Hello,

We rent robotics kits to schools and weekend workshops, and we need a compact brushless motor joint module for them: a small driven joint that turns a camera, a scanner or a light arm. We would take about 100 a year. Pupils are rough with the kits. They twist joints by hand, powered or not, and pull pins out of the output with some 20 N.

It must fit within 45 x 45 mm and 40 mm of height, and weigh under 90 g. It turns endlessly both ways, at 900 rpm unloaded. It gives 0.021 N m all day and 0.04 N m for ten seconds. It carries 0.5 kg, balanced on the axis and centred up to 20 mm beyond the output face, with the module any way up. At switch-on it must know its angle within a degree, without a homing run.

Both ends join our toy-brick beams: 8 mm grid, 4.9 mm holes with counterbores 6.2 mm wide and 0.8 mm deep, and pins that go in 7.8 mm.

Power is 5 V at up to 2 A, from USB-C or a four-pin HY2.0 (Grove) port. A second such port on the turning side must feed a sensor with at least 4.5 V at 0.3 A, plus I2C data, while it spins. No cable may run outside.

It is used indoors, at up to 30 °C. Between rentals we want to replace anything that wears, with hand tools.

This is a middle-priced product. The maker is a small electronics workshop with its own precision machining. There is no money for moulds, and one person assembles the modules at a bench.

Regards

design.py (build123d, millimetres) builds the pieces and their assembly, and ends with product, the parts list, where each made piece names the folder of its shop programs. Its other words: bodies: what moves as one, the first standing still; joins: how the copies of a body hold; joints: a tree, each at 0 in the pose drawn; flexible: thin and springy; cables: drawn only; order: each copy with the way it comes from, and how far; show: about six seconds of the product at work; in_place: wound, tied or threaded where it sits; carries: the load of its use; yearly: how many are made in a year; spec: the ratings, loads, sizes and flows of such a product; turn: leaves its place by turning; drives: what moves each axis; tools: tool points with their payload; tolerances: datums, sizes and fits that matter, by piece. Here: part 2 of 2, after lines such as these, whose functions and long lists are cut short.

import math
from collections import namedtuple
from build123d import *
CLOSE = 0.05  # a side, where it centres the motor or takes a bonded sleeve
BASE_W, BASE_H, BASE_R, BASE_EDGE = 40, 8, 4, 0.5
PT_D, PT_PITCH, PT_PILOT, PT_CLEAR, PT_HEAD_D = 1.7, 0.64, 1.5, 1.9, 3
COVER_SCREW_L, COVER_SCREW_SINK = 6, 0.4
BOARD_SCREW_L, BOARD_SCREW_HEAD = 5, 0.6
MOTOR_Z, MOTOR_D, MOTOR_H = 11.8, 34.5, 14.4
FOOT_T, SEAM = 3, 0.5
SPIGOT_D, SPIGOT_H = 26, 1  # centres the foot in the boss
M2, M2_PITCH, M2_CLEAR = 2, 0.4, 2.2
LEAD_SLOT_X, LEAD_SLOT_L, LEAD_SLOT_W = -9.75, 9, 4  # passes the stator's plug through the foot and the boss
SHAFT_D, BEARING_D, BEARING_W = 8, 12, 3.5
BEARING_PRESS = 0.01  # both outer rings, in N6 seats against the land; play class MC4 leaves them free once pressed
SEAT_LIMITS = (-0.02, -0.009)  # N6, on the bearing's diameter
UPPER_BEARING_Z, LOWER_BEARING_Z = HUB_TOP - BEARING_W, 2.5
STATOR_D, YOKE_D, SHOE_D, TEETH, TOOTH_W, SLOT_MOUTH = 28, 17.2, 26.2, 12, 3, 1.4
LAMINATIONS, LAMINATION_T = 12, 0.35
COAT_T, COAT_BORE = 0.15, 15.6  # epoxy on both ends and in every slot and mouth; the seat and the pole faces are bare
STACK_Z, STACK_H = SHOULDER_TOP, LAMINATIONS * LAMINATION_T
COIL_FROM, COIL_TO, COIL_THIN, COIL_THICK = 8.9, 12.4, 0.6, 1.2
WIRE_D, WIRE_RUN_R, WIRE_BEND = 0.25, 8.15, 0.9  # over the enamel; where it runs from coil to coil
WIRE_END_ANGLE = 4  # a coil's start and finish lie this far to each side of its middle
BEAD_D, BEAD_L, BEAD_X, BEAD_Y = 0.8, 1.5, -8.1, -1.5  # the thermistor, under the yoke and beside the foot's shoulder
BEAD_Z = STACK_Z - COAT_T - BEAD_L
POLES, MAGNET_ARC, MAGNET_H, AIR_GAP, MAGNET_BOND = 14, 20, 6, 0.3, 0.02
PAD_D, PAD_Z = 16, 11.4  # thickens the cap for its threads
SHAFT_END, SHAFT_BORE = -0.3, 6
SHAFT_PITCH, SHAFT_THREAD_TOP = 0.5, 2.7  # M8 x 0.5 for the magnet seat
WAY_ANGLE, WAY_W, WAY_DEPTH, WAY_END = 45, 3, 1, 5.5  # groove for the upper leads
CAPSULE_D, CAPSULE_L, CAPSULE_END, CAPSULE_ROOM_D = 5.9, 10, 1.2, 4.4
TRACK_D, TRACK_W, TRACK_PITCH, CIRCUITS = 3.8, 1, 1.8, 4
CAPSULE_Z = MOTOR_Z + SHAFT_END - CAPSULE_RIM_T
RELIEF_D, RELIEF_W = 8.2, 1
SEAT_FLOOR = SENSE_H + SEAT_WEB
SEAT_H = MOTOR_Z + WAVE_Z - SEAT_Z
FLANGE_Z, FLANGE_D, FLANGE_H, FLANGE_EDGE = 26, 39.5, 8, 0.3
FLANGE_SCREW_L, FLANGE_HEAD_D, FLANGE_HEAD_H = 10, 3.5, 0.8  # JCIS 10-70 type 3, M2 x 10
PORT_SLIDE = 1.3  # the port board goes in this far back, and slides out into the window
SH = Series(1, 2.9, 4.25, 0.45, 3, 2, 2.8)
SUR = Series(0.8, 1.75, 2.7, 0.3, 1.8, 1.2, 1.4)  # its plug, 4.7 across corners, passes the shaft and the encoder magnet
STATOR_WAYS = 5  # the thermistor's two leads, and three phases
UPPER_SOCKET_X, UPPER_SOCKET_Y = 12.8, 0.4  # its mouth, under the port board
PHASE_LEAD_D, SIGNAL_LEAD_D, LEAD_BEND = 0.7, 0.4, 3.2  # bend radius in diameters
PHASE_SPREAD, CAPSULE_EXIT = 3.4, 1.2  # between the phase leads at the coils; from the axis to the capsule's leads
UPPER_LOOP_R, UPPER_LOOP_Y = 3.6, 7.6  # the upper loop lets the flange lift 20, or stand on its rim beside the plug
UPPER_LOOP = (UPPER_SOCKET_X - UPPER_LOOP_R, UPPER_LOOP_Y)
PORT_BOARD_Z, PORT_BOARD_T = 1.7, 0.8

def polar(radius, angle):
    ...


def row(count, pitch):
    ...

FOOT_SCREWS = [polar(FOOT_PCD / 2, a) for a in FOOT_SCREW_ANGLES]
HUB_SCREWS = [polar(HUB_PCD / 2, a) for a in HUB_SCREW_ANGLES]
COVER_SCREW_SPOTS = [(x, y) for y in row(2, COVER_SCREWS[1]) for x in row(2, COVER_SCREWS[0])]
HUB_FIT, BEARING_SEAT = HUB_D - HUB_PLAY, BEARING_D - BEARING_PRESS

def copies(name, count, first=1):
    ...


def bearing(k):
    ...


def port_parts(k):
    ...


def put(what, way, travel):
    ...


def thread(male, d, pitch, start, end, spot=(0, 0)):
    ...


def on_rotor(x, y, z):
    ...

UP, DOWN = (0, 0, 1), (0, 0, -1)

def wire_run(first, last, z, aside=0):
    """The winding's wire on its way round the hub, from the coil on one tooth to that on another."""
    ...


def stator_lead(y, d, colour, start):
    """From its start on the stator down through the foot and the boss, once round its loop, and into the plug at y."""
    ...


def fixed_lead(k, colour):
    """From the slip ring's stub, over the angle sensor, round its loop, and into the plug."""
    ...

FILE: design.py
def turning_lead(k, colour):
    """From the capsule up the shaft, along the hub's groove, round its loop on the hub's top, and into the plug under the port board."""
    side, end, bend, along = row(CIRCUITS, SIGNAL_LEAD_D + CLOSE)[k], row(CIRCUITS, SUR.pitch)[k], LEAD_BEND * SIGNAL_LEAD_D, polar(1, WAY_ANGLE)
    groove, lying = MOTOR_Z + MOTOR_H - WAY_DEPTH + SIGNAL_LEAD_D, MOTOR_Z + MOTOR_H + SIGNAL_LEAD_D
    spot = lambda r, z: on_rotor(r * along[0] - side * along[1], r * along[1] + side * along[0], z)
    loop = [(polar(UPPER_LOOP_R + side, a), polar(1, a - 90)) for a in (180, 90, 0)]
    return {"d": SIGNAL_LEAD_D, "finish": f"{colour} plastic", "through": [
        ["rotor", spot(CAPSULE_EXIT, CAPSULE_Z + CAPSULE_L), UP],
        ["rotor", spot(CAPSULE_EXIT, groove - bend), UP],
        ["rotor", spot(CAPSULE_EXIT + bend, groove), on_rotor(*along, 0)],
        ["rotor", spot(WAY_END + WAY_W / 4, lying), on_rotor(*along, 0)],
        *[["rotor", on_rotor(UPPER_LOOP[0] + x, UPPER_LOOP[1] + y, lying), on_rotor(*heading, 0)] for (x, y), heading in loop],
        ["rotor", on_rotor(UPPER_SOCKET_X + end, UPPER_SOCKET_Y + SUR.grip, FLANGE_Z + PORT_BOARD_Z - SUR.height / 2), on_rotor(0, -1, 0)]]}


STATOR_PINS = row(STATOR_WAYS, SH.pitch)
BEAD_ENDS = [(BEAD_X, BEAD_Y + y, MOTOR_Z + BEAD_Z) for y in row(2, SIGNAL_LEAD_D)]
COIL_ENDS = [(LEAD_SLOT_X, y, MOTOR_Z + STACK_Z - COAT_T - COIL_THIN) for y in row(3, PHASE_SPREAD)]
# The teeth that each phase's wire visits, counted anticlockwise from +x; the two neighbours of a pair are wound in opposite senses
WINDINGS = ((5, 4, -1, -2), (6, 7, 12, 13), (8, 9, 14, 15))
UNDER_RUNS = ((7, 8), (10, 13), (13, 15))  # the third phase's tail, from its lead's joint under tooth 7; and the star point
SIGNAL_COLOURS = ("black", "red", "yellow", "white")  # ground, 5 V, SDA, SCL
BEARING = "ball bearing MR128ZZ 8 x 12 x 3.5, radial play MC4"
SLIP_RING = "capsule slip ring 5.9 x 10 with flange 7.3, 4 circuits of 1 A, 1000 rpm"
STATOR = "wound brushless motor stator 2804, bore 14 H7, 12 slots, epoxy-coated stack, 48 turns of enamelled copper wire in star, 1 A, with NTC 10k"
USB_SOCKET = "USB-C socket 16 pins, 5 V 3 A, raised to 2.1"
PORT = "HY2.0 socket 4 pins, 2 A, side entry"
IVORY = "#e9e9d2 plastic"

product = {
    "name": "Direct-drive joint module",
    "yearly": 100,  # a pilot lot with printed housings
    "pieces": {
        "Base": {"folder": "base", "material": "resin", "finish": IVORY},
        "Bottom cover": {"folder": "bottom_cover", "material": "resin", "finish": IVORY},
        "Output flange": {"folder": "output_flange", "material": "resin", "finish": IVORY},
        "Motor foot": {"folder": "motor_foot", "material": "aluminium 6061-T6", "finish": "black anodised",
                       "threads": [thread(False, M2, M2_PITCH, -SPIGOT_H, FOOT_T, spot) for spot in FOOT_SCREWS]},
        "Rotor hub": {"folder": "rotor_hub", "material": "aluminium 7075-T6", "finish": "black anodised",
                      "threads": [*[thread(False, M2, M2_PITCH, MOTOR_H, PAD_Z, spot) for spot in HUB_SCREWS], thread(True, SHAFT_D, SHAFT_PITCH, SHAFT_END, SHAFT_THREAD_TOP)]},
        "Flux ring": {"folder": "flux_ring", "material": "mild steel S235", "finish": "#222326 paint"},
        "Magnet cage": {"folder": "magnet_cage", "material": "resin", "finish": IVORY},
        "Magnet seat": {"folder": "magnet_seat", "material": "brass C360", "finish": "brass", "threads": [thread(False, SHAFT_D, SHAFT_PITCH, SEAT_H, SEAT_FLOOR + RELIEF_W)]},
        "Main board": {"folder": "main_board", "material": "FR4", "finish": "green plastic"},
        "Port board": {"folder": "port_board", "material": "FR4", "finish": "green plastic"},
        "Lamination": {"bought": STATOR, "material": "electrical steel M270-35A", "finish": "steel", "grams": 0.8},
        "Stator insulator": {"bought": STATOR, "material": "epoxy resin", "finish": "green plastic", "grams": 0.3},
        "Coil": {"bought": STATOR, "material": "copper", "finish": "copper", "grams": 0.31},
        "Thermistor": {"bought": STATOR, "material": "glass", "finish": "black plastic", "grams": 0.002},
        "Rotor magnet": {"bought": "arc magnet N42SH for a brushless motor rotor, 32 x 28.6 x 6, 20 degrees", "material": "neodymium magnet", "finish": "nickel", "grams": 0.4},
        "Encoder magnet": {"bought": "ring magnet 10 x 5 x 3, magnetised across, neodymium N48", "material": "neodymium magnet", "finish": "nickel", "grams": 1.33},
        "Bearing outer ring": {"bought": BEARING, "material": "bearing steel", "finish": "ground steel", "grams": 0.55},
        "Bearing inner ring": {"bought": BEARING, "material": "bearing steel", "finish": "ground steel", "grams": 0.4},
        "Bearing balls": {"bought": BEARING, "material": "bearing steel", "finish": "ground steel", "grams": 0.1},
        "Wave washer": {"bought": "wave spring washer 8.1 x 9.9 x 0.15, for 8 mm shaft, free height 0.5, 8 N", "material": "spring steel", "finish": "bright steel", "grams": 0.03, "flexible": True},
        "Shim ring": {"bought": "shim ring 8 x 10 x 0.15, steel", "material": "steel strip, cold rolled", "finish": "steel", "grams": 0.03},
        "Foot sleeve": {"bought": "brass spacer sleeve for M2, 3 x 2.2 x 2.2", "material": "brass", "finish": "brass", "grams": 0.06},
        "Flange sleeve": {"bought": "brass spacer sleeve for M2, 3 x 2.2 x 7", "material": "brass", "finish": "brass", "grams": 0.19},
        "Slip ring capsule": {"bought": SLIP_RING, "material": "aluminium with a PBT brush block", "finish": "black anodised", "grams": 0.6},
        "Slip ring core": {"bought": SLIP_RING, "material": "PBT with gold-plated tracks", "finish": "gold", "grams": 0.5},
        "USB shell": {"bought": USB_SOCKET, "material": "stainless steel 304", "finish": "nickel", "grams": 0.45},
        "USB insert": {"bought": USB_SOCKET, "material": "LCP with copper contacts", "finish": "black plastic", "grams": 0.2},
        "Port housing": {"bought": PORT, "material": "PA6 with tinned hold-down tabs", "finish": "#9c2227 plastic", "grams": 0.25},
        "Port pin": {"bought": PORT, "material": "brass", "finish": "tin", "grams": 0.02},
        "Phase socket": {"bought": "JST SH socket SM05B-SRSS-TB, 5 pins, 1 A", "material": "PA6 with tinned contacts", "finish": "white plastic", "grams": 0.12},
        "Phase plug": {"bought": "JST SH plug SHR-05V-S, 5 pins, 1 A", "material": "PBT with tinned contacts", "finish": "white plastic", "grams": 0.07},
        "Ring socket": {"bought": "JST SUR socket SM04B-SURS-TF, 4 pins, 0.5 A", "material": "PA6 with tinned contacts", "finish": "white plastic", "grams": 0.04},
        "Ring plug": {"bought": "JST SUR plug 04SUR-32S, 4 pins, 0.5 A", "material": "PA6 with tinned contacts", "finish": "white plastic", "grams": 0.03},
        "Foot screw": {"bought": "ISO7045 M2x6"},
        "Flange screw": {"bought": "precision pan head screw JCIS 10-70 type 3, M2 x 10", "material": "steel", "finish": "dark nickel", "grams": 0.27,
                         "threads": [thread(True, M2, M2_PITCH, 0, -FLANGE_SCREW_L)]},
        "Cover screw": {"bought": "countersunk thread-forming screw 1.7 x 6", "material": "steel", "finish": "nickel", "grams": 0.1,
                        "threads": [thread(True, PT_D, -PT_PITCH, -1, -COVER_SCREW_L)]},
        "Board screw": {"bought": "wafer head thread-forming screw 1.7 x 5", "material": "steel", "finish": "nickel", "grams": 0.1,
                        "threads": [thread(True, PT_D, -PT_PITCH, 0, -BOARD_SCREW_L)]},
    },
    "bodies": {
        "base": ["Base-1"],
        "rotor": ["Rotor hub-1", "Flux ring-1", "Magnet cage-1", *copies("Rotor magnet", POLES), *copies("Bearing inner ring", 2), "Shim ring-1", "Wave washer-1", "Magnet seat-1", "Encoder magnet-1",
                  "Slip ring capsule-1", "Output flange-1", "Flange sleeve-1", *copies("Flange screw", len(HUB_SCREWS)), "Port board-1", *port_parts(2), "Ring socket-2", "Ring plug-2", *copies("Board screw", 2)],
    },
    "joins": [
        *[[a, "Motor foot-1", "glue"] for a in copies("Lamination", LAMINATIONS)],
        *[[ring, "Motor foot-1", "press"] for ring in copies("Bearing outer ring", 2)],
        ["Rotor hub-1", "Flux ring-1", "glue"], ["Magnet cage-1", "Rotor hub-1", "glue"],
        *[[m, "Flux ring-1", "glue"] for m in copies("Rotor magnet", POLES)],
        ["Encoder magnet-1", "Magnet seat-1", "glue"],
        *[[s, "Base-1", "glue"] for s in copies("Foot sleeve", len(FOOT_SCREWS))], ["Flange sleeve-1", "Output flange-1", "glue"],
        *[[part, "Main board-1", "solder"] for part in ("USB shell-1", "Phase socket-1", "Ring socket-1", *port_parts(1))],
        *[[part, "Port board-1", "solder"] for part in ("Ring socket-2", *port_parts(2))],
        ["Phase plug-1", "Phase socket-1", "press"], *[[plug, socket, "press"] for plug, socket in zip(copies("Ring plug", 2), copies("Ring socket", 2))],
        # Low-strength thread locker, which hand tools undo cold, on the threads in metal
        *[[s, "Motor foot-1", "glue"] for s in copies("Foot screw", len(FOOT_SCREWS))], *[[s, "Rotor hub-1", "glue"] for s in copies("Flange screw", len(HUB_SCREWS))], ["Magnet seat-1", "Rotor hub-1", "glue"],
    ],
    "tolerances": {"Motor foot": {"features": [{"at": [BEARING_SEAT / 2, 0, z + BEARING_W / 2], "size": [round(limit + BEARING_PRESS, 3) for limit in SEAT_LIMITS]}
                                               for z in (UPPER_BEARING_Z, LOWER_BEARING_Z)]}},
    "joints": [{"name": "turn", "type": "hinge", "on": "base", "moves": "rotor", "at": [0, 0, MOTOR_Z + UPPER_BEARING_Z], "axis": [0, 0, 1]}],
    # Direct drive at 0.041 N m an ampere and 1.6 ohms a phase: 0.5 A all day, which warms the foot by 18 C; 1 A for 10 s at most; 900 rpm without load on 5 V
    "drives": [{"joint": "turn", "by": ["Coil-1", "Rotor magnet-1"], "rated": 0.021, "peak": 0.04, "speed": 5400, "brake": False}],
    "tools": [{"on": "Output flange-1", "at": [0, 0, FLANGE_Z + FLANGE_H], "payload_kg": 0.5}],
    "carries": [{"on": ["Output flange-1"], "newtons": 5}],
    # Inlets: 5 V 1.4 A from the USB-C socket or the lower port, each through a resettable fuse of its own (holds 1.5 A, trips at 3).
    # USB data: socket -> TVS array -> controller; the array also guards both CC lines.
    # Rails: VM, 4.9 V 0.9 A, from either fuse through MOSFETs that block backward current, for the bridge alone; a 7.5 V 3 W Zener diode takes the 1.3 W of braking at 8.2 V at most, of the bridge's 10.
    #   +5V, 0.4 A, from either fuse through a MOSFET of its own, ahead of those of VM, so that braking never reaches it; 3.3 V 0.1 A from a regulator on +5V;
    #   the upper port, 0.3 A from +5V through a resettable fuse of 0.5 A: never above the inlet, and 0.3 V under it at peak torque.
    # Motor: STSPIN233 bridge (1.3 A) with a shunt in each leg, on VM -> phase socket -> three leads of AWG 28, 1 A.
    # Thermistor: two leads of AWG 32 -> phase socket -> the controller, which lowers the current above 50 C and stops the motor at 55 C, or if a lead is open.
    # Encoder: TLE5012B on the main board, under the ring magnet, to the controller's SPI.
    # Upper port: lower ring socket -> four leads of AWG 32 -> slip ring -> four leads -> upper ring socket, on the port board (ground, 5 V, SDA, SCL).
    # It has no brake, fan or stop button: the controller stops the motor by the bridge's sleep input.
    "cables": [
        *[wire_run(a, b, STACK_Z + STACK_H + COAT_T + (k + 0.6) * WIRE_D, WIRE_END_ANGLE) for k, teeth in enumerate(WINDINGS) for a, b in zip(teeth, teeth[1:])],
        *[wire_run(a, b, STACK_Z - COAT_T - COIL_THIN / 2) for a, b in UNDER_RUNS],
        *[stator_lead(y, SIGNAL_LEAD_D, "blue", start) for y, start in zip(STATOR_PINS, BEAD_ENDS)],
        *[stator_lead(y, PHASE_LEAD_D, colour, start) for y, colour, start in zip(STATOR_PINS[len(BEAD_ENDS):], ("black", "red", "white"), COIL_ENDS)],
        *[fixed_lead(k, colour) for k, colour in enumerate(SIGNAL_COLOURS)],
        *[turning_lead(k, colour) for k, colour in enumerate(SIGNAL_COLOURS)],
    ],
    # Every plug comes on its leads and passes each opening on its way; it is listed at the step where it is plugged in
    "order": [
        {"put": ["Motor foot-1"]},
        put(bearing(1), UP, 10),
        put(bearing(2), DOWN, 12),
        # The stator comes from its maker stacked, coated and wound
        {"group": "stator", "steps": [{"put": ["Lamination-1"]}, *[put(sheet, UP, 5) for sheet in copies("Lamination", LAMINATIONS - 1, 2)], {"put": ["Stator insulator-1"], "in_place": "poured"},
                                      *[{"put": [coil], "in_place": "wound"} for coil in copies("Coil", TEETH)], put("Thermistor-1", DOWN, 5)]},
        put("@stator", UP, 15),
        {"group": "bell", "steps": [{"put": ["Flux ring-1"]}, put("Rotor hub-1", UP, 20), put("Magnet cage-1", DOWN, 15), *[put(m, DOWN, 10) for m in copies("Rotor magnet", POLES)]]},
        put("@bell", UP, 20),
        # The shim is picked by the rotor's lift, gauged with washer, slip ring and magnet seat fitted dry
        put("Shim ring-1", DOWN, 8),
        put("Wave washer-1", DOWN, 8),
        put(["Slip ring capsule-1", "Slip ring core-1"], DOWN, 15),
        {"group": "nut", "steps": [{"put": ["Magnet seat-1"]}, put("Encoder magnet-1", DOWN, 8)]},
        put("@nut", DOWN, 10),
        {"group": "housing", "steps": [{"put": ["Base-1"]}, put(copies("Foot sleeve", len(FOOT_SCREWS)), UP, 6)]},
        put("@housing", DOWN, 12),
        put(copies("Foot screw", len(FOOT_SCREWS)), DOWN, 18),
        # The board is plugged while it is held under the base, on the two lower loops
        {"group": "driver", "steps": [{"put": ["Main board-1"]}, put(["USB shell-1", "USB insert-1"], UP, 6), put(port_parts(1), UP, 6), put(["Phase socket-1", "Ring socket-1"], UP, 6),
                                      put("Phase plug-1", (1, 0, 0), SH.depth + 0.5), put("Ring plug-1", (0, -1, 0), SUR.depth + 0.5)]},
        put("@driver", DOWN, 12),
        put("Bottom cover-1", DOWN, 8),
        put(copies("Cover screw", len(COVER_SCREW_SPOTS)), DOWN, 10),
        # The flange is plugged while it is held on its rim over the hub, on the upper loop
        {"group": "upper port", "steps": [{"put": ["Port board-1"]}, put(port_parts(2), UP, 6), put("Ring socket-2", DOWN, 6)]},
        {"group": "flange", "steps": [{"put": ["Output flange-1"]}, put("Flange sleeve-1", UP, 10), {"put": ["@upper port"], "path": [on_rotor(-PORT_SLIDE, 0, 0), [0, 0, -12]]},
                                      put(copies("Board screw", 2), DOWN, 10), put("Ring plug-2", on_rotor(0, 1, 0), SUR.depth + 0.5)]},
        put("@flange", UP, 10),
        put(copies("Flange screw", len(HUB_SCREWS)), UP, 12),
    ],
    "show": [{"move": {"turn": 90}, "seconds": 0.8}, {"move": {"turn": 180}, "seconds": 0.8}, {"move": {"turn": -90}, "seconds": 1.6}, {"move": {"turn": 720}, "seconds": 3}],
    "spec": {"size": [BASE_W, BASE_W, FLANGE_Z + FLANGE_H], "grams": 73, "volts": 5, "watts": 7, "loads": [{"joint": "turn", "newton_metres": 0.04}]},
}
